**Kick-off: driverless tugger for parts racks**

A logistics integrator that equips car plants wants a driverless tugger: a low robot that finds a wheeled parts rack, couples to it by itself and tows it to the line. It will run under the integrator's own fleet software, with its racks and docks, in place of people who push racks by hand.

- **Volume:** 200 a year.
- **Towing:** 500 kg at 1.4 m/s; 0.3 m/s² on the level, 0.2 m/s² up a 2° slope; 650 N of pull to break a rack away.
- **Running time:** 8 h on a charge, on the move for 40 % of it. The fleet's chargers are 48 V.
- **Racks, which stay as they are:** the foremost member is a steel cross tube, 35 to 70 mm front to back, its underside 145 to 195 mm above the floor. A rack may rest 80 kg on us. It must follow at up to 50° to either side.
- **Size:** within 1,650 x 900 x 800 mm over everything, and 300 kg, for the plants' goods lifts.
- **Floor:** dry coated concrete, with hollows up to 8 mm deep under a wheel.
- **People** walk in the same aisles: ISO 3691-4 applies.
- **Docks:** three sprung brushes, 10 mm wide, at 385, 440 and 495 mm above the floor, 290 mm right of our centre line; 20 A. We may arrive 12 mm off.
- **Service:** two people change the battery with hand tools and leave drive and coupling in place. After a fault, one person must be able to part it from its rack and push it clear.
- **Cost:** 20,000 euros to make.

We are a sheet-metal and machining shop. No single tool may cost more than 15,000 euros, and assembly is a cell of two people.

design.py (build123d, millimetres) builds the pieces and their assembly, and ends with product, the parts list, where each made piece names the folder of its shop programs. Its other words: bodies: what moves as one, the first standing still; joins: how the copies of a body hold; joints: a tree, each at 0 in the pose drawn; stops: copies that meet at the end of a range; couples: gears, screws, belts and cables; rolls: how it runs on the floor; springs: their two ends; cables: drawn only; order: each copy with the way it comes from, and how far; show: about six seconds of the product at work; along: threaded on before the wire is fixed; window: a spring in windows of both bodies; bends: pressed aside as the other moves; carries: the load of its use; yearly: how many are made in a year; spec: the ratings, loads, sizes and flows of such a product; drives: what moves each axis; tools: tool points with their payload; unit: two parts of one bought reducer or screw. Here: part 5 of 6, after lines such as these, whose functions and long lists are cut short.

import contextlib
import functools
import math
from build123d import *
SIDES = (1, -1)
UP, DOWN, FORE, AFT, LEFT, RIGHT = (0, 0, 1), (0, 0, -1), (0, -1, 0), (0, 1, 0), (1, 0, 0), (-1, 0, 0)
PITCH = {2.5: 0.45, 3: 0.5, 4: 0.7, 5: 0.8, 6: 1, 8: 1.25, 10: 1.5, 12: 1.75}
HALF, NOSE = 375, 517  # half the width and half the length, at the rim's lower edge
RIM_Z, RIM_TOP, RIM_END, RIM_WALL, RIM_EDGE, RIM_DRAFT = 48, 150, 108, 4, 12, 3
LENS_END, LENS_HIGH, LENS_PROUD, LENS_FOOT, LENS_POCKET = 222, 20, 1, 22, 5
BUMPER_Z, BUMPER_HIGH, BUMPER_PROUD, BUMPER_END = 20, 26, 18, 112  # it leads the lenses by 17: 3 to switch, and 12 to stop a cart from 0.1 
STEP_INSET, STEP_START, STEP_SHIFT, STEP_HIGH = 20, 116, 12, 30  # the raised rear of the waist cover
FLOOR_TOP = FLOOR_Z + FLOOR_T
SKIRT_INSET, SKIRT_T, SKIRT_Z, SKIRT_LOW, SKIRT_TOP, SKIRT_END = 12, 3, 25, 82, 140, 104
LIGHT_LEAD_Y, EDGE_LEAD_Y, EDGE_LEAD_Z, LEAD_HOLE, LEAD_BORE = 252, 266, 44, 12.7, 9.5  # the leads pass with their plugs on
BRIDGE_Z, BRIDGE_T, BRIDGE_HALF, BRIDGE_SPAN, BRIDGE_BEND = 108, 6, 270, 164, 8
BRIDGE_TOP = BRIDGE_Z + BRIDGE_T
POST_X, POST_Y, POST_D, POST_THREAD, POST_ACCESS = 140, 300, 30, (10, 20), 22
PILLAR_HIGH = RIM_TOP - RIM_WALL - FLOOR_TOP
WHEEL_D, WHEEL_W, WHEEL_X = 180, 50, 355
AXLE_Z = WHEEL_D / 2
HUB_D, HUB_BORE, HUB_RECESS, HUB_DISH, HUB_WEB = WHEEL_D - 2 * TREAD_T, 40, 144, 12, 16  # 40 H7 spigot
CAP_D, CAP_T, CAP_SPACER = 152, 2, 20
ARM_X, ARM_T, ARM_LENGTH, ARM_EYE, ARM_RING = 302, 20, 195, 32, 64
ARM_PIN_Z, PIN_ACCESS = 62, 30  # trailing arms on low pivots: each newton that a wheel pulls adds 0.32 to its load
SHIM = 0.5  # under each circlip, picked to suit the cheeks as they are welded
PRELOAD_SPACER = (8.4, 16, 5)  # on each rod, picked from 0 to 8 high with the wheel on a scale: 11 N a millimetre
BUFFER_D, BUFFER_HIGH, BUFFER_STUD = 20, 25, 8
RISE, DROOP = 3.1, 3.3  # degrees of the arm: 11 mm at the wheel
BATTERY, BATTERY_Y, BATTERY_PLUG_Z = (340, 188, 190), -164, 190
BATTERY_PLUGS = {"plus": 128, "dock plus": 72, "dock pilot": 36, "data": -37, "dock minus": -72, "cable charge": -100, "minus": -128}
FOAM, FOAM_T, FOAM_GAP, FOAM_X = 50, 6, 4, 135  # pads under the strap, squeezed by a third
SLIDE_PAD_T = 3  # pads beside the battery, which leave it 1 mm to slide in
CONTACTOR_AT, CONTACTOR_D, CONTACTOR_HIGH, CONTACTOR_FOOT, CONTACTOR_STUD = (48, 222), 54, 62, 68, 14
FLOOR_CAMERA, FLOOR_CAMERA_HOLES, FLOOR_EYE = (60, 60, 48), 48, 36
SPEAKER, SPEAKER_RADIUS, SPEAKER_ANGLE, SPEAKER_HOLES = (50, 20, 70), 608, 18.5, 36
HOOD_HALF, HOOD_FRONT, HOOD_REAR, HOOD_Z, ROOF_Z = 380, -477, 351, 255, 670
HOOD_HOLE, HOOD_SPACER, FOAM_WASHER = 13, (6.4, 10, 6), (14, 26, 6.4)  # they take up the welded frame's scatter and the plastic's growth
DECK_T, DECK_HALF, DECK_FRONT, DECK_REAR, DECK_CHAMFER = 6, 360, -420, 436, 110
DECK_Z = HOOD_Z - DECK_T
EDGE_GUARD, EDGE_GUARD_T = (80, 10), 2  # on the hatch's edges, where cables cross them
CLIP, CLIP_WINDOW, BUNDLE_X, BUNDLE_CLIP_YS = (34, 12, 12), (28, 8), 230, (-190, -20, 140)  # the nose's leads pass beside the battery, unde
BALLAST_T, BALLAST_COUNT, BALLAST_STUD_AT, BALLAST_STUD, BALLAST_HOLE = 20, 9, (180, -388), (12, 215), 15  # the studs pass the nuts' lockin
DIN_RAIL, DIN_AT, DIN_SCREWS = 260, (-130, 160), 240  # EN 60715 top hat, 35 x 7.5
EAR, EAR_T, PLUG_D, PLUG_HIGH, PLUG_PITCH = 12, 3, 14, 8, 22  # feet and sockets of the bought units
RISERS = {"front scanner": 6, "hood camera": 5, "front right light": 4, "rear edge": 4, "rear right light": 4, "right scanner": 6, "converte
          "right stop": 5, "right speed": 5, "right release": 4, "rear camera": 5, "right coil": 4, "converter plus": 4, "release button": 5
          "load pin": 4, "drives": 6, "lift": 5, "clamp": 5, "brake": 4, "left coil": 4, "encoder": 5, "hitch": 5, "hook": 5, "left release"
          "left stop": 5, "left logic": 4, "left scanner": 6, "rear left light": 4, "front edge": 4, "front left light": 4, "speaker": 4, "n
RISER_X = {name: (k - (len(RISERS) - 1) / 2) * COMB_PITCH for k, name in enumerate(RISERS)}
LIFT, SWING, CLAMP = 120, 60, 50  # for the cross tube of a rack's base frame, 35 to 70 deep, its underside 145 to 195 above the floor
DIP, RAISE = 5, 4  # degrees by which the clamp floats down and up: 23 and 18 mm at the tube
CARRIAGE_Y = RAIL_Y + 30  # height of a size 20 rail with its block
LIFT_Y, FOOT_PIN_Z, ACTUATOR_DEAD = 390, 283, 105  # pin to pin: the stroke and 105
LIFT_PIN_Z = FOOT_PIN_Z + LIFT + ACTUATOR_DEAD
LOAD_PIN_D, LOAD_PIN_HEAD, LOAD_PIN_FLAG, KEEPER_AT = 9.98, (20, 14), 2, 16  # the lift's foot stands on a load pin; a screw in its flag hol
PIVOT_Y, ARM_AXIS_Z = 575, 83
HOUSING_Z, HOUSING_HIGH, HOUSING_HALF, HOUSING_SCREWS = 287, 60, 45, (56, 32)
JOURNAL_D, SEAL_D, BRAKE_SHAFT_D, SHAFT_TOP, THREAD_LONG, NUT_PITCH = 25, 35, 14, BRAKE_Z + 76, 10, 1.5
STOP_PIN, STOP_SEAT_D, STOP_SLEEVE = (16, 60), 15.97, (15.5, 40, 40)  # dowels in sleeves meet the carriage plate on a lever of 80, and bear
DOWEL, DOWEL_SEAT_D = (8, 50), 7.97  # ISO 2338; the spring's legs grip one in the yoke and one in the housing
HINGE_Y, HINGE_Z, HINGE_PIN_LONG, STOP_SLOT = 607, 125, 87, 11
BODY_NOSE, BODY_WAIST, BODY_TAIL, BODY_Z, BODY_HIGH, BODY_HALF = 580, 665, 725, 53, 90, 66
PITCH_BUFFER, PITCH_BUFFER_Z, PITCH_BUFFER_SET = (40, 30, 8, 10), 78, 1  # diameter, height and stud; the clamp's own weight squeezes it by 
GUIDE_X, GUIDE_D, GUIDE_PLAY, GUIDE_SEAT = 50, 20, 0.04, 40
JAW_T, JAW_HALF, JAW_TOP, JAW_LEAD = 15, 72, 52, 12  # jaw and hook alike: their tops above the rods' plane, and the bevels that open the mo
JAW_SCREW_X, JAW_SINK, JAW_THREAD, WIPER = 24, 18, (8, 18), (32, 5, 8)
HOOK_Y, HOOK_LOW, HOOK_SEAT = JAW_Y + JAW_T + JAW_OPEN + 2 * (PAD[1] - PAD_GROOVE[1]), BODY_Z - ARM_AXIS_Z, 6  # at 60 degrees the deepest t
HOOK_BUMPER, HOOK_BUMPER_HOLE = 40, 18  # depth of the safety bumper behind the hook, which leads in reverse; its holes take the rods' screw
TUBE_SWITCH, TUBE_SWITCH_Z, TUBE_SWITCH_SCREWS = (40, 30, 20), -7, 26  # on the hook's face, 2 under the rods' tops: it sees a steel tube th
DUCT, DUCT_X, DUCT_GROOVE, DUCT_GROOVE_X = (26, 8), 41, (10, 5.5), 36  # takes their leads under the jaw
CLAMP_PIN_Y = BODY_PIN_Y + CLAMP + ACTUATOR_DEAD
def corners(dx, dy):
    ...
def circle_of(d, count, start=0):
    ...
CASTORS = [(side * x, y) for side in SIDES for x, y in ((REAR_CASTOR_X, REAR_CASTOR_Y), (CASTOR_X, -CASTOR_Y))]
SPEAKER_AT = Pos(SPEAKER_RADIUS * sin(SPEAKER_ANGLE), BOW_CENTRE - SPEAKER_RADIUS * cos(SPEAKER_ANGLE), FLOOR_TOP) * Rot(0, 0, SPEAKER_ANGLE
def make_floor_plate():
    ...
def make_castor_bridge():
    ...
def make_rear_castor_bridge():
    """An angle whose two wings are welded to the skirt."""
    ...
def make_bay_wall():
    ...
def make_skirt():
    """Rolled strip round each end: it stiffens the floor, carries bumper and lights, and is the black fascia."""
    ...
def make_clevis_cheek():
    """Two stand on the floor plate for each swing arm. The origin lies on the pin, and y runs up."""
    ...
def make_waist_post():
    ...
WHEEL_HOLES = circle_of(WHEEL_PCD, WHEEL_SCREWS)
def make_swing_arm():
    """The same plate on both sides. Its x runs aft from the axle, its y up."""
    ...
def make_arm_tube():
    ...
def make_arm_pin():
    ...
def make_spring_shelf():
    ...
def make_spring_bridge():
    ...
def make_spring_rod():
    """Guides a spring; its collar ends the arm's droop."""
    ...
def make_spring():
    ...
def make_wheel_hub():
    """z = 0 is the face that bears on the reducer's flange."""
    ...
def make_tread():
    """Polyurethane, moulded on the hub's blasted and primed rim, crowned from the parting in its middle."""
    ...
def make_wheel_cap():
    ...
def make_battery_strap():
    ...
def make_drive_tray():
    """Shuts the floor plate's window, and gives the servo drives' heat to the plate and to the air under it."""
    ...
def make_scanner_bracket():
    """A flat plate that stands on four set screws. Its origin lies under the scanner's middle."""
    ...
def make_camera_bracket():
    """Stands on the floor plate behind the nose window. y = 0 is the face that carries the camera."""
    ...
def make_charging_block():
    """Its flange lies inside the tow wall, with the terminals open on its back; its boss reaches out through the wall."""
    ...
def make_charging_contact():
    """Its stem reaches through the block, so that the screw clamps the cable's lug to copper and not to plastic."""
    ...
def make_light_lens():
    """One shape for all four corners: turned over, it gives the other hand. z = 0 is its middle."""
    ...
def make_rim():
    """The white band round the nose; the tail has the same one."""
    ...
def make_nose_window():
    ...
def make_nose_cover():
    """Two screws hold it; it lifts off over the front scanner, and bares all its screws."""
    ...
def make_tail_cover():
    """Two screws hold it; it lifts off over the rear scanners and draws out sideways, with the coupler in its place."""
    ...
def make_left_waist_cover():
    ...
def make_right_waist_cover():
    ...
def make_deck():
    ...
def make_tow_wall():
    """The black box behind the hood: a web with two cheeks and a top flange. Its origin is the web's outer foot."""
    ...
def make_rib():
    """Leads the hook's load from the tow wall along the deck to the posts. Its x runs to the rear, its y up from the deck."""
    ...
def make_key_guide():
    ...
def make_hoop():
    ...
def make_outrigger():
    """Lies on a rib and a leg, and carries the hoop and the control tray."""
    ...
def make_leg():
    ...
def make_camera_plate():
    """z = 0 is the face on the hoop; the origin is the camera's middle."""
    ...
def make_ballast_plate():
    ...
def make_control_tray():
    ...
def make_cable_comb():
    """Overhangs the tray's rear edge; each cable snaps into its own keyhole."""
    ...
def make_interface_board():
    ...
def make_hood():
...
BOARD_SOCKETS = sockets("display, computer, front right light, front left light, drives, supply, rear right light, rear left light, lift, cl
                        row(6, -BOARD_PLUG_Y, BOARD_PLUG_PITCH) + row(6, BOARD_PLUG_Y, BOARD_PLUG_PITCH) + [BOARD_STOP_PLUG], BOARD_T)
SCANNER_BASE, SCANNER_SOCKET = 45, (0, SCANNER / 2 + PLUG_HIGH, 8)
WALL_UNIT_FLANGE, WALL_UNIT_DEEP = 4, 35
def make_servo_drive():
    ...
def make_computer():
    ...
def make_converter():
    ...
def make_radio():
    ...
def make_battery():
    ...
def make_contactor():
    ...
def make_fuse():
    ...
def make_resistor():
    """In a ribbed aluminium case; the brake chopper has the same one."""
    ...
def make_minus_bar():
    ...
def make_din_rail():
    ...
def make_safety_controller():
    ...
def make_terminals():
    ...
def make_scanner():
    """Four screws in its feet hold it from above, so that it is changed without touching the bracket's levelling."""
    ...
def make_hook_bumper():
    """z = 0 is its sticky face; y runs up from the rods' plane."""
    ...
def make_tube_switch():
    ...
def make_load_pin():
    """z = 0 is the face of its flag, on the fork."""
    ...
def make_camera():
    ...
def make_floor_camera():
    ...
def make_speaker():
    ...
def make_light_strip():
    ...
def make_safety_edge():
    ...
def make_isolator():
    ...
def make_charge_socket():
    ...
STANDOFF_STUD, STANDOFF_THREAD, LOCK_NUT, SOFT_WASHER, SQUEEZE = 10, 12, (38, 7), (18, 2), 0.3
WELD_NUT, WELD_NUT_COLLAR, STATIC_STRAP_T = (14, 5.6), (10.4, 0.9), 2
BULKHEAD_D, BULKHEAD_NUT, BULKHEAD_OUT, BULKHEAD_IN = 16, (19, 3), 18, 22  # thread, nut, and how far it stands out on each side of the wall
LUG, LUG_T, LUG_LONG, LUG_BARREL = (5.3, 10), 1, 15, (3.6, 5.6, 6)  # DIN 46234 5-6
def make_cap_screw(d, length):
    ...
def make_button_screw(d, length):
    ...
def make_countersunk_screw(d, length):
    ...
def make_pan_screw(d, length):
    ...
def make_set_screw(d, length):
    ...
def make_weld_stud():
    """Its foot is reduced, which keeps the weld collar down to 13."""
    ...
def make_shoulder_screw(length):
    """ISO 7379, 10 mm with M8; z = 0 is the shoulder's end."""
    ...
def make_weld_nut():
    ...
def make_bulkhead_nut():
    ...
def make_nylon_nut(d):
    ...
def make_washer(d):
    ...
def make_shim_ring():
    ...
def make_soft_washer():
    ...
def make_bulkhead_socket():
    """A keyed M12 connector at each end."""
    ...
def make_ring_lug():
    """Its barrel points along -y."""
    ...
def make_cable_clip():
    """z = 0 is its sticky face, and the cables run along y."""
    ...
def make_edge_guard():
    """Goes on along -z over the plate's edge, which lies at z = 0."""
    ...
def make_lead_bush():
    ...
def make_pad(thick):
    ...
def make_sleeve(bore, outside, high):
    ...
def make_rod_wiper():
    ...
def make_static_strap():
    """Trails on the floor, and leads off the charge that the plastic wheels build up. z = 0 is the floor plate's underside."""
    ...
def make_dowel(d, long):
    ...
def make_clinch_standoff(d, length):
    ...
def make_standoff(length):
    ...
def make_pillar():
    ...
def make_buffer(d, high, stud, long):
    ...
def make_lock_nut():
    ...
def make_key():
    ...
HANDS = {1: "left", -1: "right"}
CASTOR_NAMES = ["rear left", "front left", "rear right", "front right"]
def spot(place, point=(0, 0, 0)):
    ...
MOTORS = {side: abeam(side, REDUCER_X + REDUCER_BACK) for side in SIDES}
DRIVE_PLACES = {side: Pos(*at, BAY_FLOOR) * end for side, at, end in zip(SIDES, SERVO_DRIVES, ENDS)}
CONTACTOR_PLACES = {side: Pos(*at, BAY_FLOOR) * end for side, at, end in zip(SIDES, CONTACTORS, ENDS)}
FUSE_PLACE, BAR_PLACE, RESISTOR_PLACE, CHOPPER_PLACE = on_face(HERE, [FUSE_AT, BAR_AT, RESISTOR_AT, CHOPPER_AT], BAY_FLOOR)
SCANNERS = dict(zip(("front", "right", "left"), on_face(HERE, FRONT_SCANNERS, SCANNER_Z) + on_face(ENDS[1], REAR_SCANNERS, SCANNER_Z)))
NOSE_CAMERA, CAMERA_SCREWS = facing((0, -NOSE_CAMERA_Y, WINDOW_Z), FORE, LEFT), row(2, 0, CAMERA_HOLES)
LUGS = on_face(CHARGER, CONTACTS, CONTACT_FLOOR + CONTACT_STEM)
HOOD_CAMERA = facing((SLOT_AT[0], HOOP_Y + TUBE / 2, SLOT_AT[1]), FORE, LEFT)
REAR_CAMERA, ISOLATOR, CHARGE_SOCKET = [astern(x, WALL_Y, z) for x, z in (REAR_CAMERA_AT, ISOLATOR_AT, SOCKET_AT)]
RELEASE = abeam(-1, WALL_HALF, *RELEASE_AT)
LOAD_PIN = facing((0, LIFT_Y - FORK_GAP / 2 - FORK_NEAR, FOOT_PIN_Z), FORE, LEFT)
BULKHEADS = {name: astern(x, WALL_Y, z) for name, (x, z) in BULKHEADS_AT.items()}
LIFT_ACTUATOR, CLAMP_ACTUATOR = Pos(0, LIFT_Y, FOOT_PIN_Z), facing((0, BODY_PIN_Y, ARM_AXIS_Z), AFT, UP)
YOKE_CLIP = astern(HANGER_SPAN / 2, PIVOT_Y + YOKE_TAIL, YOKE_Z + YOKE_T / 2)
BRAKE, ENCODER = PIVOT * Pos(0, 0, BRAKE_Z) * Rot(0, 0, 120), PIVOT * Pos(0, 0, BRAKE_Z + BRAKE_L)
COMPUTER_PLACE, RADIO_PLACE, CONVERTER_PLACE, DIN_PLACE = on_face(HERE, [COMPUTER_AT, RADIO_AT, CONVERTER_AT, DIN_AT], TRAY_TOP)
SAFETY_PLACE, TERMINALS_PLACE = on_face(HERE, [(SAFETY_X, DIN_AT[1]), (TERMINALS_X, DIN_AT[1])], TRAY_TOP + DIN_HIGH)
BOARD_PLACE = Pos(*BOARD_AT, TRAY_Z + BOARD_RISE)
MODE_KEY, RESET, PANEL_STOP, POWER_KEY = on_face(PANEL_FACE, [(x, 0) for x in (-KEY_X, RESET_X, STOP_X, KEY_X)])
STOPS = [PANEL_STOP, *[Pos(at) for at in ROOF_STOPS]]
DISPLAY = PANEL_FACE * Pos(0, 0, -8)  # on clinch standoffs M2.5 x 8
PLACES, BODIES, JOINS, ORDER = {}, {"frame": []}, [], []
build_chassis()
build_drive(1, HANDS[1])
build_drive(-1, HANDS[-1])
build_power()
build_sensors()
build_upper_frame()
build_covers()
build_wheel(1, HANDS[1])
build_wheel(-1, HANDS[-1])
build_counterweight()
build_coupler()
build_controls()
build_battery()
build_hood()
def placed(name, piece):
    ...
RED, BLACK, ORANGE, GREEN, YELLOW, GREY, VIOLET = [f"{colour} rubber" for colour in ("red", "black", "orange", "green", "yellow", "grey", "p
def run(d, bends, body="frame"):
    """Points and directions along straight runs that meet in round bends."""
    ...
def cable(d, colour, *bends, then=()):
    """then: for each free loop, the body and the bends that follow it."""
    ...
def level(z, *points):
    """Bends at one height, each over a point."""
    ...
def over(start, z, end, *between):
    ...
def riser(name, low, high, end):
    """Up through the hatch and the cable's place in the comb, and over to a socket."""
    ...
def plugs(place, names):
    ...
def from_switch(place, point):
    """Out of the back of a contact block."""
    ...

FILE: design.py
def harness():
    pack = {name: (x, BATTERY_Y + BATTERY[1] / 2 + PLUG_HIGH, BATTERY_PLUG_Z) for name, x in BATTERY_PLUGS.items()}
    drive = {side: plugs(place, DRIVE_SOCKETS) for side, place in DRIVE_PLACES.items()}
    relay = {side: plugs(place, CONTACTOR_SOCKETS) for side, place in CONTACTOR_PLACES.items()}
    fuse, resistor, chopper = [plugs(place, FUSE_SOCKETS) for place in (FUSE_PLACE, RESISTOR_PLACE, CHOPPER_PLACE)]
    bar, computer = plugs(BAR_PLACE, BAR_SOCKETS), plugs(COMPUTER_PLACE, COMPUTER_SOCKETS)
    converter, safety = plugs(CONVERTER_PLACE, CONVERTER_SOCKETS), plugs(SAFETY_PLACE, SAFETY_SOCKETS)
    terminals, board = plugs(TERMINALS_PLACE, TERMINAL_SOCKETS), plugs(BOARD_PLACE, BOARD_SOCKETS)
    isolator_in, isolator_out = [spot(ISOLATOR, (side * 10, 0, -WALL_UNIT_DEEP)) for side in SIDES]
    socket, behind_hood = spot(CHARGE_SOCKET, (0, 0, -WALL_UNIT_DEEP)), HOOD_REAR + 10
    clipped = DECK_Z - CLIP[2] / 2
    cables = []

    def lay(*args, **more):
        cables.append(cable(*args, **more))

    def lay_pair(*bends):
        for colour, side in ((RED, 1), (BLACK, -1)):
            lay(1.6, colour, *[Vector(bend) + Vector(0.6, 0.7, 0.6) * side for bend in bends])

    def lay_riser(name, colour, bends, high, end, **more):
        lay(RISERS[name], colour, *bends, *riser(name, bends[-1][2], high, end), **more)

    def through_notch(x, y, z, end):
        return [*level(z, (x, y), (end[0], 312), (end[0], behind_hood)), (end[0], behind_hood, end[2]), end]

    def past_battery(side, out, low):
        """Up beside the battery, and aft through the clips under the deck."""
        x = side * (BUNDLE_X + out)
        return [(x, -235, low), *level(clipped, (x, -235), (x, 180))]

    # 48 V, 10 mm2
    lay(7, RED, pack["plus"], *level(BATTERY_PLUG_Z, (pack["plus"][0], 100), fuse["in"]), fuse["in"])
    lay(7, RED, fuse["out"], *level(160, fuse["out"], (-30, 225), (-30, 290)), *through_notch(-30, 290, 270, isolator_in))
    lay(7, RED, relay[-1]["outer"], *level(145, relay[-1]["outer"], (-66, 262), (-85, 295)), *through_notch(-85, 295, 280, isolator_out))
    lay(7, RED, *over(relay[-1]["inner"], 140, relay[1]["inner"]))
    lay(7, BLACK, pack["minus"], *level(BATTERY_PLUG_Z, (pack["minus"][0], 100), bar["battery"]), bar["battery"])
    lay(4, RED, *over(relay[1]["inner"], 130, resistor["in"], (CONTACTOR_AT[0], 190), (resistor["in"][0] - 20, 215)))
    lay(4, RED, *over(relay[1]["outer"], 134, resistor["out"]))
    lay(4, RED, *over(relay[1]["outer"], 152, chopper["in"], (0, 240)))
    lay(4, BLACK, *over(bar["right drive"], 100, chopper["out"]))
    for side, hand in HANDS.items():
        lay(7, RED, *over(relay[1]["outer"], 145 - 5 * side, drive[side]["plus"]))
        lay(7, BLACK, *over(bar[f"{hand} drive"], 121 + 5 * side, drive[side]["minus"]))
        motor = {name: spot(MOTORS[side], (0, MOTOR_SOCKET_Y, z)) for name, z in MOTOR_SOCKETS.items()}
        onto = {name: [(f"{hand} arm", *level(end[2] + 5, end), end)] for name, end in motor.items()}
        for d, colour, at_drive, at_motor in ((9, ORANGE, "motor", "power"), (6, GREEN, "encoder", "encoder")):
            start = drive[side][at_drive]
            lay(d, colour, start, *level(motor[at_motor][2] + 5, start), then=onto[at_motor])
        name = f"{hand} release"
        lay(RISERS[name], YELLOW, *riser(name, 215, 557 + 3 * side, safety[name])[::-1], (RISER_X[name], 50, 215), then=onto["release"])
        for use, colour, low, high, end in (("logic", GREY, 168, 427, terminals), ("stop", YELLOW, 176, 478, safety), ("speed", YELLOW, 184, 466, safety)):
            lay_riser(f"{hand} {use}", colour, [drive[side][use], *level(low, drive[side][use])], high + 3 * side, end[f"{hand} {use}"])
    # charging
    for k, (name, colour, d, lug) in enumerate(zip(("dock plus", "dock pilot", "dock minus"), (RED, GREY, BLACK), (5, 4, 5), LUGS)):
        start = spot(lug, (0, -LUG_LONG, LUG_BARREL[1] / 2 + 0.2))
        drop, window = (-241 - 7 * k, start[1]), (-264 - 7 * k, 275)  # forward through the hood's notch, and down through the deck inside the waist
        lay(d, colour, start, *level(start[2], drop), *level(280, drop, window), *level(BATTERY_PLUG_Z + 10, window, (pack[name][0], 220 - 12 * k)),
            (pack[name][0], 100, BATTERY_PLUG_Z), pack[name])
    x = pack["cable charge"][0]
    lay(9, BLACK, pack["cable charge"], (x, 90, BATTERY_PLUG_Z), *level(276, (x, 90), (-200, 210), (-200, 275), (socket[0], 315), (socket[0], behind_hood)),
        (socket[0], behind_hood, socket[2]), socket)
    # 24 V
    lay_riser("converter plus", RED, [relay[-1]["outer"], *level(132, relay[-1]["outer"])], 456, converter["plus"])
    lay_riser("converter minus", BLACK, [bar["converter"], *level(135, bar["converter"])], 415, converter["minus"])
    lay(9, GREY, *over(converter["out"], 430, terminals["converter"]))
    for name, unit, d, z in (("safety", safety, 5, 462), ("computer", computer, 5, 456), ("board", board, 7, 432)):
        lay(d, GREY, *over(terminals[name], z, unit["supply"]))
    # buses
    lay(5, VIOLET, pack["data"], *level(BATTERY_PLUG_Z, (pack["data"][0], 100), drive[-1]["bus in"]), drive[-1]["bus in"])
    lay(6, VIOLET, *over(drive[-1]["bus out"], 112, drive[1]["bus out"], *[(drive[side]["bus out"][0], 85) for side in (-1, 1)]))
    lay_riser("drives", VIOLET, [drive[1]["bus in"], *level(175, drive[1]["bus in"])], 490, board["drives"])
    lay(5, VIOLET, *over(computer["board"], 438, board["computer"]))
    lay(5, GREEN, *over(computer["safety"], 468, safety["computer"]))
    lay(5, GREEN, *over(computer["radio"], 430, spot(RADIO_PLACE, RADIO_SOCKETS["computer"])))
    # sensors
    front = spot(SCANNERS["front"], SCANNER_SOCKET)
    nose, brow, back = [spot(camera, (14, 0, 0)) for camera in (NOSE_CAMERA, HOOD_CAMERA, REAR_CAMERA)]
    floor, speaker = (0, 0, FLOOR_TOP + FLOOR_CAMERA[2] + PLUG_HIGH), spot(SPEAKER_AT, (0, 0, SPEAKER[2]))
    over_ballast = HOOD_Z + BALLAST_COUNT * BALLAST_T + 20
    lay_riser("front scanner", YELLOW, [front, *level(front[2], (0, -274), (-195, -274)), *past_battery(-1, 6, front[2])], 487, safety["front scanner"])
    for side, hand in HANDS.items():
        rear = spot(SCANNERS[hand], SCANNER_SOCKET)
        lay_riser(f"{hand} scanner", YELLOW, [rear, (rear[0], POST_Y - 10, rear[2])], 494 + 3 * side, safety[f"{hand} scanner"])
    lay_riser("nose camera", GREEN, [nose, *level(BRIDGE_TOP - 2, (nose[0], -455), (85, -455)), *level(128, (85, -420), (85, -274), (195, -274)), *past_battery(1, 8, 128)],
              544, computer["nose camera"])
    lay_riser("hood camera", GREEN, [brow, (brow[0], -410, brow[2]), *level(over_ballast, (brow[0], -410), (-60, -305)), *level(190, (-60, -305), (-100, -274), (-195, -274)),
                                     *past_battery(-1, -2, 190)], 538, computer["hood camera"])
    lay_riser("rear camera", GREEN, [back, *level(back[2], (back[0], 400), (-135, 400)), (-135, 400, 300)], 532, computer["rear camera"])
    lay_riser("floor camera", GREEN, [floor, *level(210, floor)], 526, computer["floor camera"])
    lay_pair(speaker, *level(134, speaker, (200, -290)), *past_battery(1, 2, 134), *riser("speaker", clipped, 549, computer["speaker"]))
    for side, hand in HANDS.items():
        for end, name, low in ((-1, "front", 122), (1, "rear", 160)):
            lead, light = (side * (HALF - SKIRT_INSET), end * LIGHT_LEAD_Y, RIM_Z + LENS_HIGH / 2), f"{name} {hand} light"
            turn, aft = (side * 300, lead[1]), past_battery(side, -3 if side > 0 else -8, low) if end < 0 else []
            lay_pair(lead, *level(lead[2], turn), *level(low, turn), *aft, *riser(light, clipped if aft else low, 472 + 8 * end + 2 * side, board[light]))
    for end, name, low in ((-1, "front", 140), (1, "rear", 170)):
        lead = (-end * (HALF - SKIRT_INSET), end * EDGE_LEAD_Y, EDGE_LEAD_Z)
        turn, aft = (-end * 285, lead[1]), past_battery(1, -9, low) if end < 0 else []
        lay_riser(f"{name} edge", YELLOW, [lead, *level(lead[2], turn), *level(low, turn), *aft], 503 + 3 * end, safety[f"{name} edge"])
    # stop circuit and panel
    for side, hand in HANDS.items():
        name, start = f"{hand} coil", relay[side]["coil"]
        lay(RISERS[name], YELLOW, start, *level(165, start), *riser(name, 205, 513 + 2 * side, safety[name]))
    lay(6, YELLOW, *over(safety["actuators"], 484, board["stop"]))
    start, (x, y, z) = from_switch(RELEASE, (RELEASE_BLOCKS[0], 0, -BUTTON_DEPTH))
    lay_riser("release button", YELLOW, [start, (x, y, z), *level(300, (x, y), (x, 325)), (x + 35, 300, 322)], 566, safety["release button"])
    stop_in, stop_out = [[from_switch(stop, (ESTOP_BLOCK_W / 2, side * 8, -ESTOP_DEEP)) for stop in STOPS] for side in SIDES]

    def to_socket(start, end):
        """With a loop of slack, so that the hood lifts 300 before anything is unplugged."""
        turn = end[1] + math.copysign(140, end[1] - start[1][1])
        return [*start, *level(start[1][2], (end[0] + 50, turn - 0.3 * (turn - end[1])), (end[0] + 50, turn), (end[0], turn), end), end]

    lay(5, YELLOW, *to_socket(stop_out[0], safety["stops out"]))
    lay(5, YELLOW, *stop_in[0], (stop_in[1][1][0], stop_in[1][1][1] - 60, stop_in[0][1][2]), (*stop_in[1][1][:2], stop_in[0][1][2]), stop_in[1][0])
    lay(5, YELLOW, *stop_out[1], *stop_out[2][::-1])
    lay(5, YELLOW, *to_socket(stop_in[2], safety["stops in"]))
    lay(4, GREY, *to_socket(from_switch(RESET, (BUTTON_BLOCKS[0], 0, -BUTTON_DEPTH)), safety["reset"]))
    lay(4, GREY, *to_socket(from_switch(MODE_KEY, (0, 0, -KEYSWITCH_DEPTH)), safety["mode key"]))
    lay(4, GREY, *to_socket(from_switch(POWER_KEY, (0, 0, -KEYSWITCH_DEPTH)), converter["enable"]))
    lay(4, GREY, *to_socket(from_switch(DISPLAY, (0, LCD_PIN_Y - 3, -LCD_PCB)), board["display"]))
    # coupler
    lead = spot(LIFT_ACTUATOR, ACTUATOR_LEAD)
    lay_riser("lift", BLACK, [lead, *level(lead[2], (92, LIFT_Y), (92, 345))], 440, board["lift"])
    lead = spot(LOAD_PIN, (0, 0, LOAD_PIN_HEAD[1]))
    lay_riser("load pin", YELLOW, [lead, (0, 320, lead[2])], 572, safety["load pin"])
    for name, through, colour, low, high, end in (("clamp", "clamp", BLACK, 300, 446, board), ("brake", "brake", BLACK, 294, 452, board),
                                                  ("encoder", "encoder", GREEN, 288, 459, board), ("hitch", "encoder", YELLOW, 282, 520, safety),
                                                  ("hook", "hook", YELLOW, 276, 578, safety)):
        start = spot(BULKHEADS[through], (0, 0, -BULKHEAD_IN))
        lay_riser(name, colour, [start, *[(start[0], 376, z) for z in (start[2], low)], (start[0], 340, low)], high, end[name])

    def from_bulkhead(name):
        x, y, z = spot(BULKHEADS[name], (0, 0, BULKHEAD_OUT))
        return [(x, y, z), (x, y + 22, z), (x, y + 22, z - 30)]

    lead = spot(CLAMP_ACTUATOR, Vector(ACTUATOR_LEAD) + Vector(-3, 5, 0))  # an angled plug; the leads cross the scan plane close behind the hanger's cheek
    x, y, _ = spot(YOKE_CLIP, (-CLIP_WINDOW[1] / 2, 0, CLIP[2] / 2))
    lay(5, BLACK, *from_bulkhead("clamp"), then=[("tow arm", (x + 40, y + 10, 305), (x, y, 290), (x, y, 205)), ("clamp body", (x, y, 175), (x, y, lead[2]), lead)])
    x, groove = x + 6, BODY_Z - DUCT_GROOVE[1] / 2  # the hook's lead ends in a Y plug on the bumper, from which the tube switch's goes on
    inner, outer = [(DUCT_GROOVE_X + dx, HOOK_Y + JAW_T, groove) for dx in (-2, 3)]
    lay(5, YELLOW, *from_bulkhead("hook"), then=[("tow arm", (x + 40, y + 16, 297), (x, y, 282), (x, y, 205)),
                                                 ("clamp body", (x, y, 175), (x, y, 140), (inner[0], y + 8, 100), (inner[0], y + 8, groove), inner)])
    lead = (TUBE_SWITCH[0] / 2, HOOK_Y - TUBE_SWITCH[2] / 2, ARM_AXIS_Z + TUBE_SWITCH_Z)
    cables.append({"d": 3, "finish": YELLOW, "through": run(3, [outer, *[(outer[0], lead[1], z) for z in (groove, lead[2])], lead], "clamp body")})
    lead, out = [spot(BRAKE, (0, -reach, BRAKE_LEAD_Z)) for reach in (BRAKE_OD / 2 + 14.75, BRAKE_OD / 2 + 45)]
    lay(4, BLACK, *from_bulkhead("brake"), then=[("carriage", (*out[:2], out[2] - 20), out, lead)])
    lead = spot(ENCODER, ENCODER_SOCKET)
    lay(5, GREEN, *from_bulkhead("encoder"), then=[("carriage", (85, PIVOT_Y, lead[2] - 30), (85, PIVOT_Y, lead[2]), lead)])
    return cables


if __name__ == "__main__":
    assembly = Compound(children=[
        *placed("Floor plate", make_floor_plate()),  # Floor plate
        *placed("Castor bridge", make_castor_bridge()),  # Castor bridge
        *placed("Rear castor bridge", make_rear_castor_bridge()),  # Rear castor bridge
        *placed("Weld nut", make_weld_nut()),  # Weld nut
        *placed("Bay wall", make_bay_wall()),  # Bay wall
        *placed("Clevis cheek", make_clevis_cheek()),  # Clevis cheek
        *placed("Skirt", make_skirt()),  # Skirt
        *placed("Light strip", make_light_strip()),  # Light strip
        *placed("Light lens", make_light_lens()),  # Light lens
        *placed("Safety edge", make_safety_edge()),  # Safety edge
        *placed("Lead bush", make_lead_bush()),  # Lead bush
        *placed("Pillar", make_pillar()),  # Pillar
        *placed("Static strap", make_static_strap()),  # Static strap
        *placed("Waist post", make_waist_post()),  # Waist post
        *placed("Spring rod", make_spring_rod()),  # Spring rod
        *placed("Castor plate", make_castor_plate()),  # Castor plate
        *placed("Castor fork", make_castor_fork()),  # Castor fork
        *placed("Castor wheel", make_castor_wheel()),  # Castor wheel
        *placed("Floor camera", make_floor_camera()),  # Floor camera
        *placed("Speaker", make_speaker()),  # Speaker
        *placed("Swing arm", make_swing_arm()),  # Swing arm
        *placed("Arm tube", make_arm_tube()),  # Arm tube
        *placed("Bush", make_bush()),  # Bush
        *placed("Spring shelf", make_spring_shelf()),  # Spring shelf
        *placed("Reducer housing", make_reducer_housing()),  # Reducer housing
        *placed("Reducer input", make_reducer_input()),  # Reducer input
        *placed("Reducer output", make_reducer_output()),  # Reducer output
        *placed("Reducer seal", make_reducer_seal()),  # Reducer seal
        *placed("Reducer bearing", make_reducer_bearing()),  # Reducer bearing
        *placed("Motor housing", make_motor_housing()),  # Motor housing
        *placed("Motor rotor", make_motor_rotor()),  # Motor rotor
        *placed("Motor stator", make_motor_stator()),  # Motor stator
        *placed("Motor brake", make_motor_brake()),  # Motor brake
        *placed("Motor encoder", make_motor_encoder()),  # Motor encoder
        *placed("Motor bearing", make_motor_bearing()),  # Motor bearing
        *placed("Arm pin", make_arm_pin()),  # Arm pin
        *placed("Shim ring", make_shim_ring()),  # Shim ring
        *placed("Shaft circlip", make_shaft_circlip()),  # Shaft circlip
        *placed("Spring", make_spring()),  # Spring
        *placed("Preload spacer", make_sleeve(*PRELOAD_SPACER)),  # Preload spacer
        *placed("Spring bridge", make_spring_bridge()),  # Spring bridge
        *placed("Buffer", make_buffer(BUFFER_D, BUFFER_HIGH, 6, BUFFER_STUD)),  # Buffer
        *placed("Drive tray", make_drive_tray()),  # Drive tray
        *placed("Servo drive", make_servo_drive()),  # Servo drive
        *placed("Contactor", make_contactor()),  # Contactor
        *placed("Fuse", make_fuse()),  # Fuse
        *placed("Minus bar", make_minus_bar()),  # Minus bar
        *placed("Precharge resistor", make_resistor()),  # Precharge resistor
        *placed("Brake chopper", make_resistor()),  # Brake chopper
        *placed("Slide pad", make_pad(SLIDE_PAD_T)),  # Slide pad
        *placed("Foam pad", make_pad(FOAM_T)),  # Foam pad
        *placed("Camera bracket", make_camera_bracket()),  # Camera bracket
        *placed("Scanner bracket", make_scanner_bracket()),  # Scanner bracket
        *placed("Camera", make_camera()),  # Camera
        *placed("Scanner", make_scanner()),  # Scanner
        *placed("Charging block", make_charging_block()),  # Charging block
        *placed("Charging contact", make_charging_contact()),  # Charging contact
        *placed("Ring lug", make_ring_lug()),  # Ring lug
        *placed("Washer M5", make_washer(5)),  # Washer M5
        *placed("Deck", make_deck()),  # Deck
        *placed("Weld stud", make_weld_stud()),  # Weld stud
        *placed("Tow wall", make_tow_wall()),  # Tow wall
        *placed("Rib", make_rib()),  # Rib
        *placed("Key guide", make_key_guide()),  # Key guide
        *placed("Leg", make_leg()),  # Leg
        *placed("Outrigger", make_outrigger()),  # Outrigger
        *placed("Hoop", make_hoop()),  # Hoop
        *placed("Camera plate", make_camera_plate()),  # Camera plate
        *placed("Rivet nut", make_rivet_nut()),  # Rivet nut
        *placed("Foam washer", make_sleeve(*FOAM_WASHER)),  # Foam washer
        *placed("Edge guard", make_edge_guard()),  # Edge guard
        *placed("Cable clip", make_cable_clip()),  # Cable clip
        *placed("Foot fork", make_foot_fork()),  # Foot fork
        *placed("Bulkhead socket", make_bulkhead_socket()),  # Bulkhead socket
        *placed("Bulkhead nut", make_bulkhead_nut()),  # Bulkhead nut
        *placed("Release barrel", make_button_barrel()),  # Release barrel
        *placed("Release button", make_button_cap()),  # Release button
        *placed("Release nut", make_button_nut()),  # Release nut
        *placed("Release contacts", make_button_blocks(RELEASE_BLOCKS)),  # Release contacts
        *placed("Isolator", make_isolator()),  # Isolator
        *placed("Charge socket", make_charge_socket()),  # Charge socket
        *placed("Lift actuator case", make_actuator_case(LIFT)),  # Lift actuator case
        *placed("Lift actuator rod", make_actuator_rod(LIFT)),  # Lift actuator rod
        *placed("Load pin", make_load_pin()),  # Load pin
        *placed("Shoulder screw 10x30", make_shoulder_screw(30)),  # Shoulder screw 10x30
        *placed("Ballast plate", make_ballast_plate()),  # Ballast plate
        *placed("Washer M12", make_washer(12)),  # Washer M12
        *placed("Nylon nut M12", make_nylon_nut(12)),  # Nylon nut M12
        *placed("Battery", make_battery()),  # Battery
        *placed("Battery strap", make_battery_strap()),  # Battery strap
        *placed("Rim", make_rim()),  # Rim
        *placed("Nose window", make_nose_window()),  # Nose window
        *placed("Soft washer", make_soft_washer()),  # Soft washer
        *placed("Standoff 30", make_standoff(STEP_HIGH)),  # Standoff 30
        *placed("Left waist cover", make_left_waist_cover()),  # Left waist cover
        *placed("Right waist cover", make_right_waist_cover()),  # Right waist cover
        *placed("Nose cover", make_nose_cover()),  # Nose cover
        *placed("Tail cover", make_tail_cover()),  # Tail cover
        *placed("Wheel hub", make_wheel_hub()),  # Wheel hub
        *placed("Tread", make_tread()),  # Tread
        *placed("Standoff 20", make_standoff(CAP_SPACER)),  # Standoff 20
        *placed("Wheel cap", make_wheel_cap()),  # Wheel cap
        *placed("Rear plate", make_rear_plate()),  # Rear plate
        *placed("Rail", make_rail()),  # Rail
        *placed("Rail block", make_rail_block()),  # Rail block
        *placed("Carriage plate", make_carriage_plate()),  # Carriage plate
        *placed("Lift fork", make_lift_fork()),  # Lift fork
        *placed("Pivot housing", make_pivot_housing()),  # Pivot housing
        *placed("Bore circlip", make_bore_circlip()),  # Bore circlip
        *placed("Bearing cup", make_bearing_cup()),  # Bearing cup
        *placed("Bearing cone", make_bearing_cone()),  # Bearing cone
        *placed("Lip seal", make_lip_seal()),  # Lip seal
        *placed("Pivot shaft", make_pivot_shaft()),  # Pivot shaft
        *placed("Lock nut", make_lock_nut()),  # Lock nut
        *placed("Pivot cap", make_pivot_cap()),  # Pivot cap
        *placed("Key", make_key()),  # Key
        *placed("Brake body", make_brake_body()),  # Brake body
        *placed("Brake plate", make_brake_plate()),  # Brake plate
        *placed("Brake leads", make_brake_leads()),  # Brake leads
        *placed("Brake rotor", make_brake_rotor()),  # Brake rotor
        *placed("Encoder body", make_encoder_body()),  # Encoder body
        *placed("Encoder hub", make_encoder_hub()),  # Encoder hub
        *placed("Yoke", make_yoke()),  # Yoke
        *placed("Hanger cheek", make_hanger_cheek()),  # Hanger cheek
        *placed("Hanger web", make_hanger_web()),  # Hanger web
        *placed("Stop pin", make_dowel(*STOP_PIN)),  # Stop pin
        *placed("Stop sleeve", make_sleeve(*STOP_SLEEVE)),  # Stop sleeve
        *placed("Dowel", make_dowel(*DOWEL)),  # Dowel
        *placed("Centring spring", make_centring_spring()),  # Centring spring
        *placed("Pitch buffer", make_buffer(*PITCH_BUFFER)),  # Pitch buffer
        *placed("Clamp body", make_clamp_body()),  # Clamp body
        *placed("Hinge pin", make_hinge_pin()),  # Hinge pin
        *placed("Guide rod", make_guide_rod()),  # Guide rod
        *placed("Clamp actuator case", make_actuator_case(CLAMP)),  # Clamp actuator case
        *placed("Clamp actuator rod", make_actuator_rod(CLAMP)),  # Clamp actuator rod
        *placed("Shoulder screw 10x50", make_shoulder_screw(50)),  # Shoulder screw 10x50
        *placed("Slider", make_slider()),  # Slider
        *placed("Jaw", make_jaw()),  # Jaw
        *placed("Rod wiper", make_rod_wiper()),  # Rod wiper
        *placed("Clamp guard", make_clamp_guard()),  # Clamp guard
        *placed("Jaw pad", make_jaw_pad()),  # Jaw pad
        *placed("Hook", make_hook()),  # Hook
        *placed("Hook bumper", make_hook_bumper()),  # Hook bumper
        *placed("Tube switch", make_tube_switch()),  # Tube switch
        *placed("Lead duct", make_lead_duct()),  # Lead duct
        *placed("Fork guard", make_fork_guard()),  # Fork guard
        *placed("Control tray", make_control_tray()),  # Control tray
        *placed("DIN rail", make_din_rail()),  # DIN rail
        *placed("Safety controller", make_safety_controller()),  # Safety controller
        *placed("Terminals", make_terminals()),  # Terminals
        *placed("Computer", make_computer()),  # Computer
        *placed("Radio", make_radio()),  # Radio
        *placed("Converter", make_converter()),  # Converter
        *placed("Interface board", make_interface_board()),  # Interface board
        *placed("Cable comb", make_cable_comb()),  # Cable comb
        *placed("Hood", make_hood()),  # Hood
        *placed("Hood ledge", make_hood_ledge()),  # Hood ledge
        *placed("Hood spacer", make_sleeve(*HOOD_SPACER)),  # Hood spacer
        *placed("Hood window", make_hood_window()),  # Hood window
        *placed("Handle", make_handle()),  # Handle
        *placed("Nameplate", make_nameplate()),  # Nameplate
        *placed("Stop collar", make_estop_body()),  # Stop collar
        *placed("Stop head", make_estop_head()),  # Stop head
        *placed("Stop nut", make_estop_nut()),  # Stop nut
        *placed("Stop contacts", make_estop_contacts()),  # Stop contacts
        *placed("Control panel", make_control_panel()),  # Control panel
        *placed("Display board", make_lcd_board()),  # Display board
        *placed("Display bezel", make_lcd_bezel()),  # Display bezel
        *placed("Display screen", make_lcd_screen()),  # Display screen
        *placed("Display chips", make_lcd_chips()),  # Display chips
        *placed("Key switch bezel", make_keyswitch_head()),  # Key switch bezel
        *placed("Key switch lock", make_keyswitch_lock()),  # Key switch lock
        *placed("Key switch nut", make_keyswitch_nut()),  # Key switch nut
        *placed("Key switch contacts", make_keyswitch_contacts()),  # Key switch contacts
        *placed("Reset barrel", make_button_barrel()),  # Reset barrel
        *placed("Reset button", make_button_cap()),  # Reset button
        *placed("Reset nut", make_button_nut()),  # Reset nut
        *placed("Reset contacts", make_button_blocks(BUTTON_BLOCKS)),  # Reset contacts
        *placed("Nylon nut M5", make_nylon_nut(5)),  # Nylon nut M5
        *placed("Button screw M4x8", make_button_screw(4, 8)),  # Button screw M4x8
        *placed("Button screw M4x12", make_button_screw(4, 12)),  # Button screw M4x12
        *placed("Button screw M4x16", make_button_screw(4, 16)),  # Button screw M4x16
        *placed("Button screw M5x8", make_button_screw(5, 8)),  # Button screw M5x8
        *placed("Button screw M5x16", make_button_screw(5, 16)),  # Button screw M5x16
        *placed("Button screw M6x10", make_button_screw(6, 10)),  # Button screw M6x10
        *placed("Button screw M6x16", make_button_screw(6, 16)),  # Button screw M6x16
        *placed("Button screw M6x25", make_button_screw(6, 25)),  # Button screw M6x25
        *placed("Button screw M8x20", make_button_screw(8, 20)),  # Button screw M8x20
        *placed("Cap screw M4x8", make_cap_screw(4, 8)),  # Cap screw M4x8
        *placed("Cap screw M4x10", make_cap_screw(4, 10)),  # Cap screw M4x10
        *placed("Cap screw M4x30", make_cap_screw(4, 30)),  # Cap screw M4x30
        *placed("Cap screw M4x55", make_cap_screw(4, 55)),  # Cap screw M4x55
        *placed("Cap screw M5x10", make_cap_screw(5, 10)),  # Cap screw M5x10
        *placed("Cap screw M5x16", make_cap_screw(5, 16)),  # Cap screw M5x16

        *placed("Cap screw M5x20", make_cap_screw(5, 20)),  # Cap screw M5x20
        *placed("Cap screw M5x25", make_cap_screw(5, 25)),  # Cap screw M5x25
        *placed("Cap screw M6x8", make_cap_screw(6, 8)),  # Cap screw M6x8
        *placed("Cap screw M6x12", make_cap_screw(6, 12)),  # Cap screw M6x12
        *placed("Cap screw M6x16", make_cap_screw(6, 16)),  # Cap screw M6x16
        *placed("Cap screw M6x20", make_cap_screw(6, 20)),  # Cap screw M6x20
        *placed("Cap screw M6x25", make_cap_screw(6, 25)),  # Cap screw M6x25
        *placed("Cap screw M8x20", make_cap_screw(8, 20)),  # Cap screw M8x20
        *placed("Cap screw M8x25", make_cap_screw(8, 25)),  # Cap screw M8x25
        *placed("Cap screw M8x30", make_cap_screw(8, 30)),  # Cap screw M8x30
        *placed("Cap screw M10x16", make_cap_screw(10, 16)),  # Cap screw M10x16
        *placed("Cap screw M10x20", make_cap_screw(10, 20)),  # Cap screw M10x20
        *placed("Cap screw M10x25", make_cap_screw(10, 25)),  # Cap screw M10x25
        *placed("Cap screw M10x30", make_cap_screw(10, 30)),  # Cap screw M10x30
        *placed("Cap screw M10x35", make_cap_screw(10, 35)),  # Cap screw M10x35
        *placed("Clinch standoff M2.5x8", make_clinch_standoff(2.5, 8)),  # Clinch standoff M2.5x8
        *placed("Clinch standoff M3x10", make_clinch_standoff(3, 10)),  # Clinch standoff M3x10
        *placed("Countersunk screw M8x30", make_countersunk_screw(8, 30)),  # Countersunk screw M8x30
        *placed("Pan screw M2.5x6", make_pan_screw(2.5, 6)),  # Pan screw M2.5x6
        *placed("Pan screw M3x8", make_pan_screw(3, 8)),  # Pan screw M3x8
        *placed("Set screw M4x6", make_set_screw(4, 6)),  # Set screw M4x6
        *placed("Set screw M6x8", make_set_screw(6, 8)),  # Set screw M6x8
        *placed("Set screw M6x12", make_set_screw(6, 12)),  # Set screw M6x12
    ])


def made(material, finish, *names):
    return {name: {"folder": name.lower().replace(" ", "_"), "material": material, "finish": finish} for name in names}


def thread(d, start, end, male=False, pitch=None, at=((0, 0),)):
    return [{"male": male, "d": d, "pitch": pitch or PITCH[d], "from": [x, y, start], "to": [x, y, end]} for x, y in at]


def bought(sold_as, *parts):
    """parts: name, material, finish, grams and, if it has any, threads."""
    return {name: {"bought": sold_as, "material": material, "finish": finish, "grams": grams, **({"threads": threads[0]} if threads else {})}
            for name, material, finish, grams, *threads in parts}


STANDARDS = {"Cap screw": "ISO4762", "Button screw": "ISO7380", "Countersunk screw": "ISO10642", "Pan screw": "ISO7045", "Set screw": "ISO4026",
             "Nylon nut": "ISO7040", "Washer": "ISO7089", "Clinch standoff": "STANDOFF"}
S235, ALLOY, SHEET_ALLOY, CASE = "mild steel S235", "aluminium 6061-T6", "aluminium 5052-H32", "aluminium"
PIECES = {
    **made(S235, "black paint", "Floor plate", "Castor bridge", "Rear castor bridge", "Bay wall", "Skirt", "Clevis cheek", "Deck", "Tow wall", "Rib", "Leg", "Outrigger", "Hoop",
           "Camera plate", "Ballast plate", "Battery strap", "Camera bracket", "Fork guard", "Hanger cheek", "Hanger web", "Key guide"),
    **made(S235, "zinc steel", "Spring shelf", "Spring bridge"),
    **made("structural steel S355", "black paint", "Yoke"),
    **made("structural steel S355", "blackened steel", "Swing arm", "Jaw", "Hook"),
    **made("free-cutting steel 11SMnPb30", "blackened steel", "Waist post", "Spring rod"),
    **made("steel C45", "blackened steel", "Arm tube", "Lift fork", "Foot fork"),
    **made("alloy steel 42CrMo4", "ground steel", "Pivot shaft"),
    **made("hardened shaft steel", "ground steel", "Arm pin", "Hinge pin", "Guide rod"),
    **made("spring steel", "blackened steel", "Spring", "Centring spring"),
    **made("TPU", "#2b2b2b plastic", "Tread"),
    **made("acetal (POM)", "black plastic", "Wheel cap", "Cable comb"),
    **made("PA6-GF30 V0", "black plastic", "Charging block"),
    **made("copper", "copper", "Charging contact"),
    **made(SHEET_ALLOY, "aluminium", "Drive tray", "Control tray"),
    **made(SHEET_ALLOY, "#33363b paint", "Control panel", "Nameplate", "Clamp guard"),
    **made(ALLOY, "black anodised aluminium", "Wheel hub", "Rear plate", "Carriage plate", "Pivot housing", "Pivot cap", "Clamp body", "Slider", "Scanner bracket",
           "Lead duct"),
    **made("ABS", "white paint", "Hood", "Rim"),
    **made("ABS", "black plastic", "Left waist cover", "Right waist cover", "Nose cover", "Tail cover", "Hood ledge"),
    **made("acrylic", "#2bf03c plastic", "Light lens"),
    **made("acrylic", "black plastic", "Nose window", "Hood window"),
    **made("PA12", "black plastic", "Handle"),
    **made("rubber NBR", "black rubber", "Jaw pad"),
    **made("FR4", "green", "Interface board"),
    **{name: {"bought": f"{STANDARDS[name.rsplit(' ', 1)[0]]} {name.split()[-1]}"} for name in PLACES if name.rsplit(" ", 1)[0] in STANDARDS},
    "Dowel": {"bought": f"ISO2338 {DOWEL[0]}x{DOWEL[1]}"},
    **bought("servo motor 48 V 750 W, 2.4 N m at 3000 rpm, 80 flange, with 4 N m brake, a second brake input behind a diode, and a two-channel safety encoder",
             ("Motor housing", CASE, "black paint", 750), ("Motor stator", "electrical steel and copper", "copper", 1150), ("Motor rotor", "steel", "bright steel", 950),
             ("Motor bearing", "bearing steel 100Cr6", "ground steel", 70), ("Motor brake", "steel", "zinc steel", 450), ("Motor encoder", "pa6", "black plastic", 50)),
    **bought("planetary reducer 20:1, two stages, 130 N m peak, flange output",
             ("Reducer housing", "steel", "blackened steel", 2200, thread(6, REDUCER_BACK, REDUCER_BACK + 16, at=circle_of(MOTOR_PCD, 4, 45))),
             ("Reducer input", "steel", "bright steel", 250,
              [{"male": False, "d": 6, "pitch": PITCH[6], "from": [MOTOR_SHAFT[0] / 2, 0, INPUT_SCREW_Z], "to": [INPUT_HUB / 2, 0, INPUT_SCREW_Z]}]),
             ("Reducer output", "steel", "bright steel", 2000, thread(8, REDUCER_FACE, REDUCER_FACE - 17, at=WHEEL_HOLES) + thread(6, REDUCER_FACE + HUB_WEB, REDUCER_FACE + HUB_WEB - 14)),
             ("Reducer bearing", "bearing steel 100Cr6", "ground steel", 260), ("Reducer seal", "steel with an nbr lip", "black rubber", 40)),
    **bought(f"electric linear actuator 24 V, 1500 N, 20 mm/s, stroke {LIFT}, self-locking, with end switches, Hall feedback and a hand crank",
             ("Lift actuator case", CASE, "aluminium", 950), ("Lift actuator rod", "stainless steel 304", "bright steel", 250)),
    **bought(f"electric linear actuator 24 V, 2000 N, 15 mm/s, stroke {CLAMP}, self-locking, with end switches, Hall feedback, a hand crank and an angled plug",
             ("Clamp actuator case", CASE, "aluminium", 900), ("Clamp actuator rod", "stainless steel 304", "bright steel", 200)),
    **bought(f"heavy swivel castor for powered trucks, top plate {CASTOR_PL} x {CASTOR_PW}, {CASTOR_D} x {CASTOR_W} polyurethane on iron, ball bearings, 250 kg at 6 km/h",
             ("Castor plate", "zinc steel", "zinc steel", 430), ("Castor fork", "zinc steel", "zinc steel", 400), ("Castor wheel", "polyurethane on cast iron", "grey", 500)),
    **bought(f"profile rail and carriage 20, standard, {RAIL_L} long, 17.8 kN", ("Rail", "bearing steel", "ground steel", 660),
             ("Rail block", "bearing steel", "ground steel", 300, thread(5, RAIL_H, RAIL_H - RAIL_DEEP, at=corners(RAIL_BX, RAIL_BY)))),
    **bought("spring-applied brake 4 N m, 24 V, bore 14, 87 x 42.3, flange", ("Brake body", "steel", "zinc steel", 876), ("Brake plate", "steel", "blackened steel", 207),
             ("Brake rotor", "steel hub with friction lining", "dark grey", 80), ("Brake leads", "copper in pvc", "black rubber", 0.3)),
    **bought("absolute safety encoder 24 V, two channels and CANopen, 58 mm, hollow shaft 14", ("Encoder body", CASE, "aluminium", 190),
             ("Encoder hub", "stainless steel 304", "bright steel", 45,
              [{"male": False, "d": 4, "pitch": PITCH[4], "from": [0, BRAKE_SHAFT_D / 2, ENCODER_SCREW_Z], "to": [0, ENCODER_COLLAR[0] / 2, ENCODER_SCREW_Z]}])),
    **bought("taper roller bearing 30205, 25 x 52 x 16.25", ("Bearing cup", "bearing steel 100Cr6", "ground steel", 50), ("Bearing cone", "bearing steel 100Cr6", "ground steel", 100)),
    **bought("flanged composite bush 20 x 23 x 16.5, flange 30", ("Bush", "steel with bronze and ptfe", "bronze", 15.8)),
    **bought(f"shim ring DIN 988 20 x 28 x {SHIM}", ("Shim ring", "steel", "bright steel", 1.2)),
    **bought("shaft circlip DIN 471 20 x 1.2, groove 19 x 1.3", ("Shaft circlip", "spring steel", "blackened steel", 1.4)),
    **bought("bore circlip DIN 472 52 x 2, groove 55 x 2.15", ("Bore circlip", "spring steel", "blackened steel", 9)),
    **bought("rotary shaft seal 35 x 52 x 7, type A, nbr", ("Lip seal", "rubber NBR", "black rubber", 12)),
    **bought("bearing lock nut KM5, M25 x 1.5, self-locking", ("Lock nut", "steel", "bright steel", 28, thread(JOURNAL_D, 0, LOCK_NUT[1], pitch=NUT_PITCH))),
    **bought("parallel key DIN6885 A 5 x 5 x 16, steel C45", ("Key", "steel C45", "bright steel", 2.9)),
    **bought("blind rivet nut M6, flat head, sheet 0.5-3, steel", ("Rivet nut", "steel", "zinc steel", 4, thread(6, RIVNUT_HT - RIVNUT_L + RIVNUT_TL, RIVNUT_HT - RIVNUT_L))),
    **bought(f"rubber buffer {BUFFER_D} x {BUFFER_HIGH}, stud M6 x {BUFFER_STUD}", ("Buffer", "rubber NR", "black rubber", 16, thread(6, 0, -BUFFER_STUD, True))),
    **bought("rubber buffer {} x {}, stud M{} x {}, 70 Shore A".format(*PITCH_BUFFER), ("Pitch buffer", "rubber NR", "black rubber", 62, thread(8, 0, -PITCH_BUFFER[3], True))),
    **bought("hexagon weld nut M8, DIN 929, plain steel", ("Weld nut", "mild steel", "black paint", 6, thread(8, -WELD_NUT_COLLAR[1], WELD_NUT[1]))),
    **bought(f"weld stud M12 x {BALLAST_STUD[1]}, ISO 13918 RD, steel 4.8", ("Weld stud", "mild steel", "bright steel", 150, thread(12, BALLAST_STUD[1], BALLAST_STUD[1] - 40, True))),
    **bought("panel feed-through M12 hybrid, 4 poles of 6 A and 4 for signals, keyed, thread M16 x 1.5", ("Bulkhead socket", "brass", "nickel", 28, thread(BULKHEAD_D, -0.5, -10, True, 1.5))),
    **bought("hex lock nut M16x1.5, {} across flats, {} high".format(*BULKHEAD_NUT), ("Bulkhead nut", "brass", "nickel", 3, thread(BULKHEAD_D, 0, BULKHEAD_NUT[1], pitch=1.5))),
    **bought("hardened dowel pin {} m6 x {}, steel, ISO 8734".format(*STOP_PIN), ("Stop pin", "hardened steel", "ground steel", 94)),
    **bought("hollow spring {} x {} x {}, polyurethane rubber 92 Shore A".format(*STOP_SLEEVE), ("Stop sleeve", "polyurethane rubber", "red rubber", 52)),
    **bought(f"rod wiper {GUIDE_D} x {WIPER[0]} x {WIPER[1]}/{WIPER[2]}, NBR in a steel case", ("Rod wiper", "rubber NBR", "black rubber", 6)),
    **bought("ring cable lug DIN 46234 5-6, tinned copper", ("Ring lug", "copper", "tin", 1.6)),
    **bought(f"push-in cable bush for a hole of {LEAD_HOLE}, bore {LEAD_BORE}, nylon", ("Lead bush", "pa6", "black plastic", 0.3)),
    **bought("self-adhesive cable clip {} x {} x {}, nylon".format(*CLIP), ("Cable clip", "pa6", "black plastic", 2.5)),
    **bought(f"clip-on edge guard for plate of {DECK_T}, PVC on a steel core, {EDGE_GUARD[0]} long", ("Edge guard", "soft pvc", "black rubber", 7)),
    **bought(f"self-adhesive foam pad {FOAM} x {FOAM} x {FOAM_T}, EPDM", ("Foam pad", "EPDM foam", "black rubber", 2)),
    **bought(f"self-adhesive slide pad {FOAM} x {FOAM} x {SLIDE_PAD_T}, nylon", ("Slide pad", "pa6", "white plastic", 8.5)),
    **bought("self-adhesive foam washer {} x {} x {}, EPDM".format(*FOAM_WASHER), ("Foam washer", "EPDM foam", "black rubber", 0.3)),
    **bought("spacer sleeve {} x {} x {}, steel".format(*HOOD_SPACER), ("Hood spacer", "steel", "zinc steel", 2.2)),
    **bought("spacer sleeve {} x {} x {}, steel".format(*PRELOAD_SPACER), ("Preload spacer", "steel", "zinc steel", 5.7)),
    **bought("antistatic strap 20 x 2, conductive rubber, with an eyelet for M6", ("Static strap", "conductive rubber", "black rubber", 5)),
    **bought("bonded washer 6.2 x 18 x 2, EPDM on a steel back", ("Soft washer", "rubber EPDM", "black rubber", 1.8)),
    **bought(f"hexagon standoff M6 x {PILLAR_HIGH}, female-female, 10 across flats, steel",
             ("Pillar", "steel", "zinc steel", 70, thread(6, 0, STANDOFF_THREAD) + thread(6, PILLAR_HIGH, PILLAR_HIGH - STANDOFF_THREAD))),
    **{name: piece for long in (30, 50) for name, piece in bought(f"shoulder screw 10 x {long}, M8, ISO 7379, 12.9",
       (f"Shoulder screw 10x{long}", "alloy steel 12.9", "blackened steel", 14 + 0.62 * long, thread(8, -2.8, -13, True))).items()},
    **{name: piece for long in (CAP_SPACER, STEP_HIGH) for name, piece in bought(f"male-female hexagon standoff M6 x {long} + 10, 10 across flats, steel",
       (f"Standoff {long}", "steel", "zinc steel", 0.68 * long, thread(6, -1.5, -STANDOFF_STUD, True) + thread(6, long, long - STANDOFF_THREAD))).items()},
    **bought("lithium iron phosphate battery 48 V 40 Ah, with protection board, thermistors, CAN and two handles", ("Battery", "steel case", "#27425f paint", 25000)),
    **bought("servo drive 48 V, 25 A rated, 60 A peak, CANopen, 24 V logic supply, quick stop, safe torque off, encoder and brake outputs", ("Servo drive", CASE, "black paint", 600)),
    **bought("contactor 48 V 125 A, coil 24 V 4 W, with mirror contact", ("Contactor", "pa6", "black plastic", 400)),
    **bought("fuse 60 A 58 V in a bolt-down holder", ("Fuse", "pa6", "red plastic", 90)),
    **bought("precharge resistor 47 ohm 50 W, in an aluminium case, with studs", ("Precharge resistor", CASE, "aluminium", 80)),
    **bought("brake chopper 60 V with a resistor of 3 ohm, 50 W, 1.2 kJ a stop", ("Brake chopper", CASE, "aluminium", 110)),
    **bought("bus bar 150 A, four studs M6, insulated base", ("Minus bar", "pa6", "black plastic", 110)),
    **bought("battery isolator switch 48 V 150 A, lockable", ("Isolator", "pa6", "red plastic", 220)),
    **bought("charging socket 58 V 30 A, keyed, flange 68", ("Charge socket", "pa6", "black plastic", 140)),
    **bought("dc converter 48 V to 24 V 20 A, with input fuse and enable", ("Converter", CASE, "aluminium", 800)),
    **bought("fanless industrial computer 24 V 40 W", ("Computer", CASE, "dark grey paint", 1600)),
    **bought("wireless client 2.4 and 5 GHz, powered over Ethernet, 5 W", ("Radio", CASE, "grey paint", 300)),
    **bought("safety controller 24 V 8 W, two channels, with three encoder inputs, an analogue input, pulse-tested outputs and two 8 A relay outputs, for top hat rail",
             ("Safety controller", "pc", "yellow plastic", 550)),
    **bought("fused terminal blocks 24 V, six ways, for top hat rail", ("Terminals", "pa6", "grey plastic", 150)),
    **bought(f"top hat rail EN 60715, 35 x 7.5, {DIN_RAIL} long", ("DIN rail", "steel", "zinc steel", 90)),
    **bought("safety laser scanner 24 V 4 W, 275 degrees, on its mounting foot", ("Scanner", CASE, "black paint", 450)),
    **bought(f"safety bumper 24 V, two channels, polyurethane foam, cut to {2 * JAW_HALF} x {JAW_TOP - HOOK_LOW + DUCT[1]} x {HOOK_BUMPER}, self-adhesive",
             ("Hook bumper", "polyurethane foam", "black rubber", 90)),
    **bought("inductive safety switch 24 V, two channels, range 8, {} x {} x {}".format(*TUBE_SWITCH), ("Tube switch", "pbt", "yellow plastic", 45)),
    **bought("load pin 10 mm, 2 kN, two bridges, 4 to 20 mA, with keeper flag", ("Load pin", "stainless steel 17-4PH", "bright steel", 60)),
    **bought("depth camera 5 V 2 W, USB", ("Camera", CASE, "black paint", 75, thread(4, 0, 8, at=CAMERA_SCREWS))),
    **bought("floor code camera 24 V 5 W, with ring light", ("Floor camera", CASE, "black paint", 200, thread(4, 0, 8, at=corners(FLOOR_CAMERA_HOLES, FLOOR_CAMERA_HOLES)))),
    **bought("loudspeaker in a box, 8 ohm 5 W", ("Speaker", "abs", "black plastic", 150, thread(4, 0, 8, at=row(2, 0, SPEAKER_HOLES)))),
    **bought("LED strip 24 V 3 W, green, self-adhesive, 200 long", ("Light strip", "silicone", "#2bf03c plastic", 10)),
    **bought(f"safety edge 24 V, two channels, hollow EPDM profile {BUMPER_HIGH} x {SKIRT_INSET + BUMPER_PROUD}, self-adhesive, 1380 long", ("Safety edge", "rubber EPDM", "black rubber", 600)),
    **bought("emergency stop button 22 mm, 40 mm head, yellow collar, twist release, 2 NC",
             ("Stop collar", "pa6", "yellow plastic", 18, thread(22, -13, -0.5, True, 1.5)), ("Stop head", "pa6", "red plastic", 14),
             ("Stop nut", "pa6", "grey plastic", 4, thread(22, -8, -2, pitch=1.5)), ("Stop contacts", "pa6", "grey plastic", 28)),
    **bought("lock switch with a short key, 22 mm, 2 positions, maintained, 24 V 3 A, 1 NO",
             ("Key switch bezel", "zinc alloy", "chrome", 30, thread(22, -2, -16, True, 1.5)), ("Key switch lock", "zinc alloy", "chrome", 24),
             ("Key switch nut", "pa6", "grey plastic", 2.5, thread(22, -2, -7, pitch=1.5)), ("Key switch contacts", "pa6", "grey plastic", 20)),
    **bought("industrial push button 22 mm, momentary, raised, 1 NO",
             ("Reset barrel", "pa66", "black plastic", 12, thread(22, -1, -14, True, 1.5)), ("Reset button", "pc", "#2a6fe0 plastic", 2.5),
             ("Reset nut", "pa66", "grey plastic", 3, thread(22, -2, -7, pitch=1.5)), ("Reset contacts", "pa66", "grey plastic", 19)),
    **bought("industrial push button 22 mm, momentary, raised, yellow, 24 V 3 A, 2 NO",
             ("Release barrel", "pa66", "black plastic", 12, thread(22, -1, -14, True, 1.5)), ("Release button", "pc", "yellow plastic", 2.5),
             ("Release nut", "pa66", "grey plastic", 3, thread(22, -2, -7, pitch=1.5)), ("Release contacts", "pa66", "grey plastic", 29)),
    **bought("character or graphic LCD module 12864, 128 x 64 dots, 93 x 70, 5 V",
             ("Display board", "glass-filled epoxy board", "green", 19.8), ("Display bezel", "mild steel", "black", 12.2),
             ("Display screen", "glass and acrylic light guide", "#8494b8 plastic", 36.4), ("Display chips", "epoxy", "black", 0.9)),
}
for clip in ("Shaft circlip", "Bore circlip"):
    PIECES[clip]["flexible"] = True
PIECES["Button screw M6x10"]["finish"] = "zinc steel"


def hinge(name, on, at, axis, **more):
    return {"name": name, "type": "hinge", "on": on, "moves": name, "at": list(at), "axis": list(axis), **more}


JOINTS = [
    *[joint for side, hand in HANDS.items() for joint in (
        hinge(f"{hand} arm", "frame", (side * ARM_X, -ARM_LENGTH, ARM_PIN_Z), LEFT, range=[-DROOP, RISE]),
        hinge(f"{hand} wheel", f"{hand} arm", (side * WHEEL_X, 0, AXLE_Z), LEFT),
        hinge(f"{hand} rotor", f"{hand} arm", spot(MOTORS[side]), LEFT))],
    *[joint for corner, (x, y) in zip(CASTOR_NAMES, CASTORS) for joint in (
        hinge(f"{corner} fork", "frame", (x, y, BRIDGE_Z), UP),
        hinge(f"{corner} castor", f"{corner} fork", (x, y + CASTOR_OFF, CASTOR_D / 2), LEFT))],
    {"name": "lift", "type": "slide", "on": "frame", "moves": "carriage", "at": [0, CARRIAGE_Y, LIFT_PIN_Z], "axis": list(UP), "range": [0, LIFT]},
    {"name": "pivot", "type": "hinge", "on": "carriage", "moves": "tow arm", "at": [0, PIVOT_Y, HOUSING_Z], "axis": list(UP), "range": [-SWING, SWING],
     "holds_by": ["Brake rotor-1", "Brake plate-1"]},
    {"name": "pitch", "type": "hinge", "on": "tow arm", "moves": "clamp body", "at": [0, HINGE_Y, HINGE_Z], "axis": list(LEFT), "range": [-DIP, RAISE]},
    {"name": "clamp", "type": "slide", "on": "clamp body", "moves": "jaw", "at": [0, CLAMP_PIN_Y, ARM_AXIS_Z], "axis": list(AFT), "range": [0, CLAMP]},
]
# A 500 kg cart asks 250 N at 0.3 m/s2 on the level, and 370 at 0.2 m/s2 on a slope of 2 degrees. The tyres need a friction of 0.45 for the full pull straight ahead,
# and of 0.52 for 370 N at 35 degrees of hitch angle. Each drive is limited to 420 N at its tyre, so that no wheel spins on a dry coated floor (0.6) at any angle.
GRIP = 650  # N of pull at most
HOOK_KG = 80  # what a cart may rest on the coupler; the front castors lift at 135 kg, and stay down with this and the full pull together, just after reversing too

product = {
    "name": "Driverless tugger with a frame clamp",
    "yearly": 200,
    "pieces": PIECES,
    "bodies": BODIES,
    "joins": JOINS,
    "joints": JOINTS,
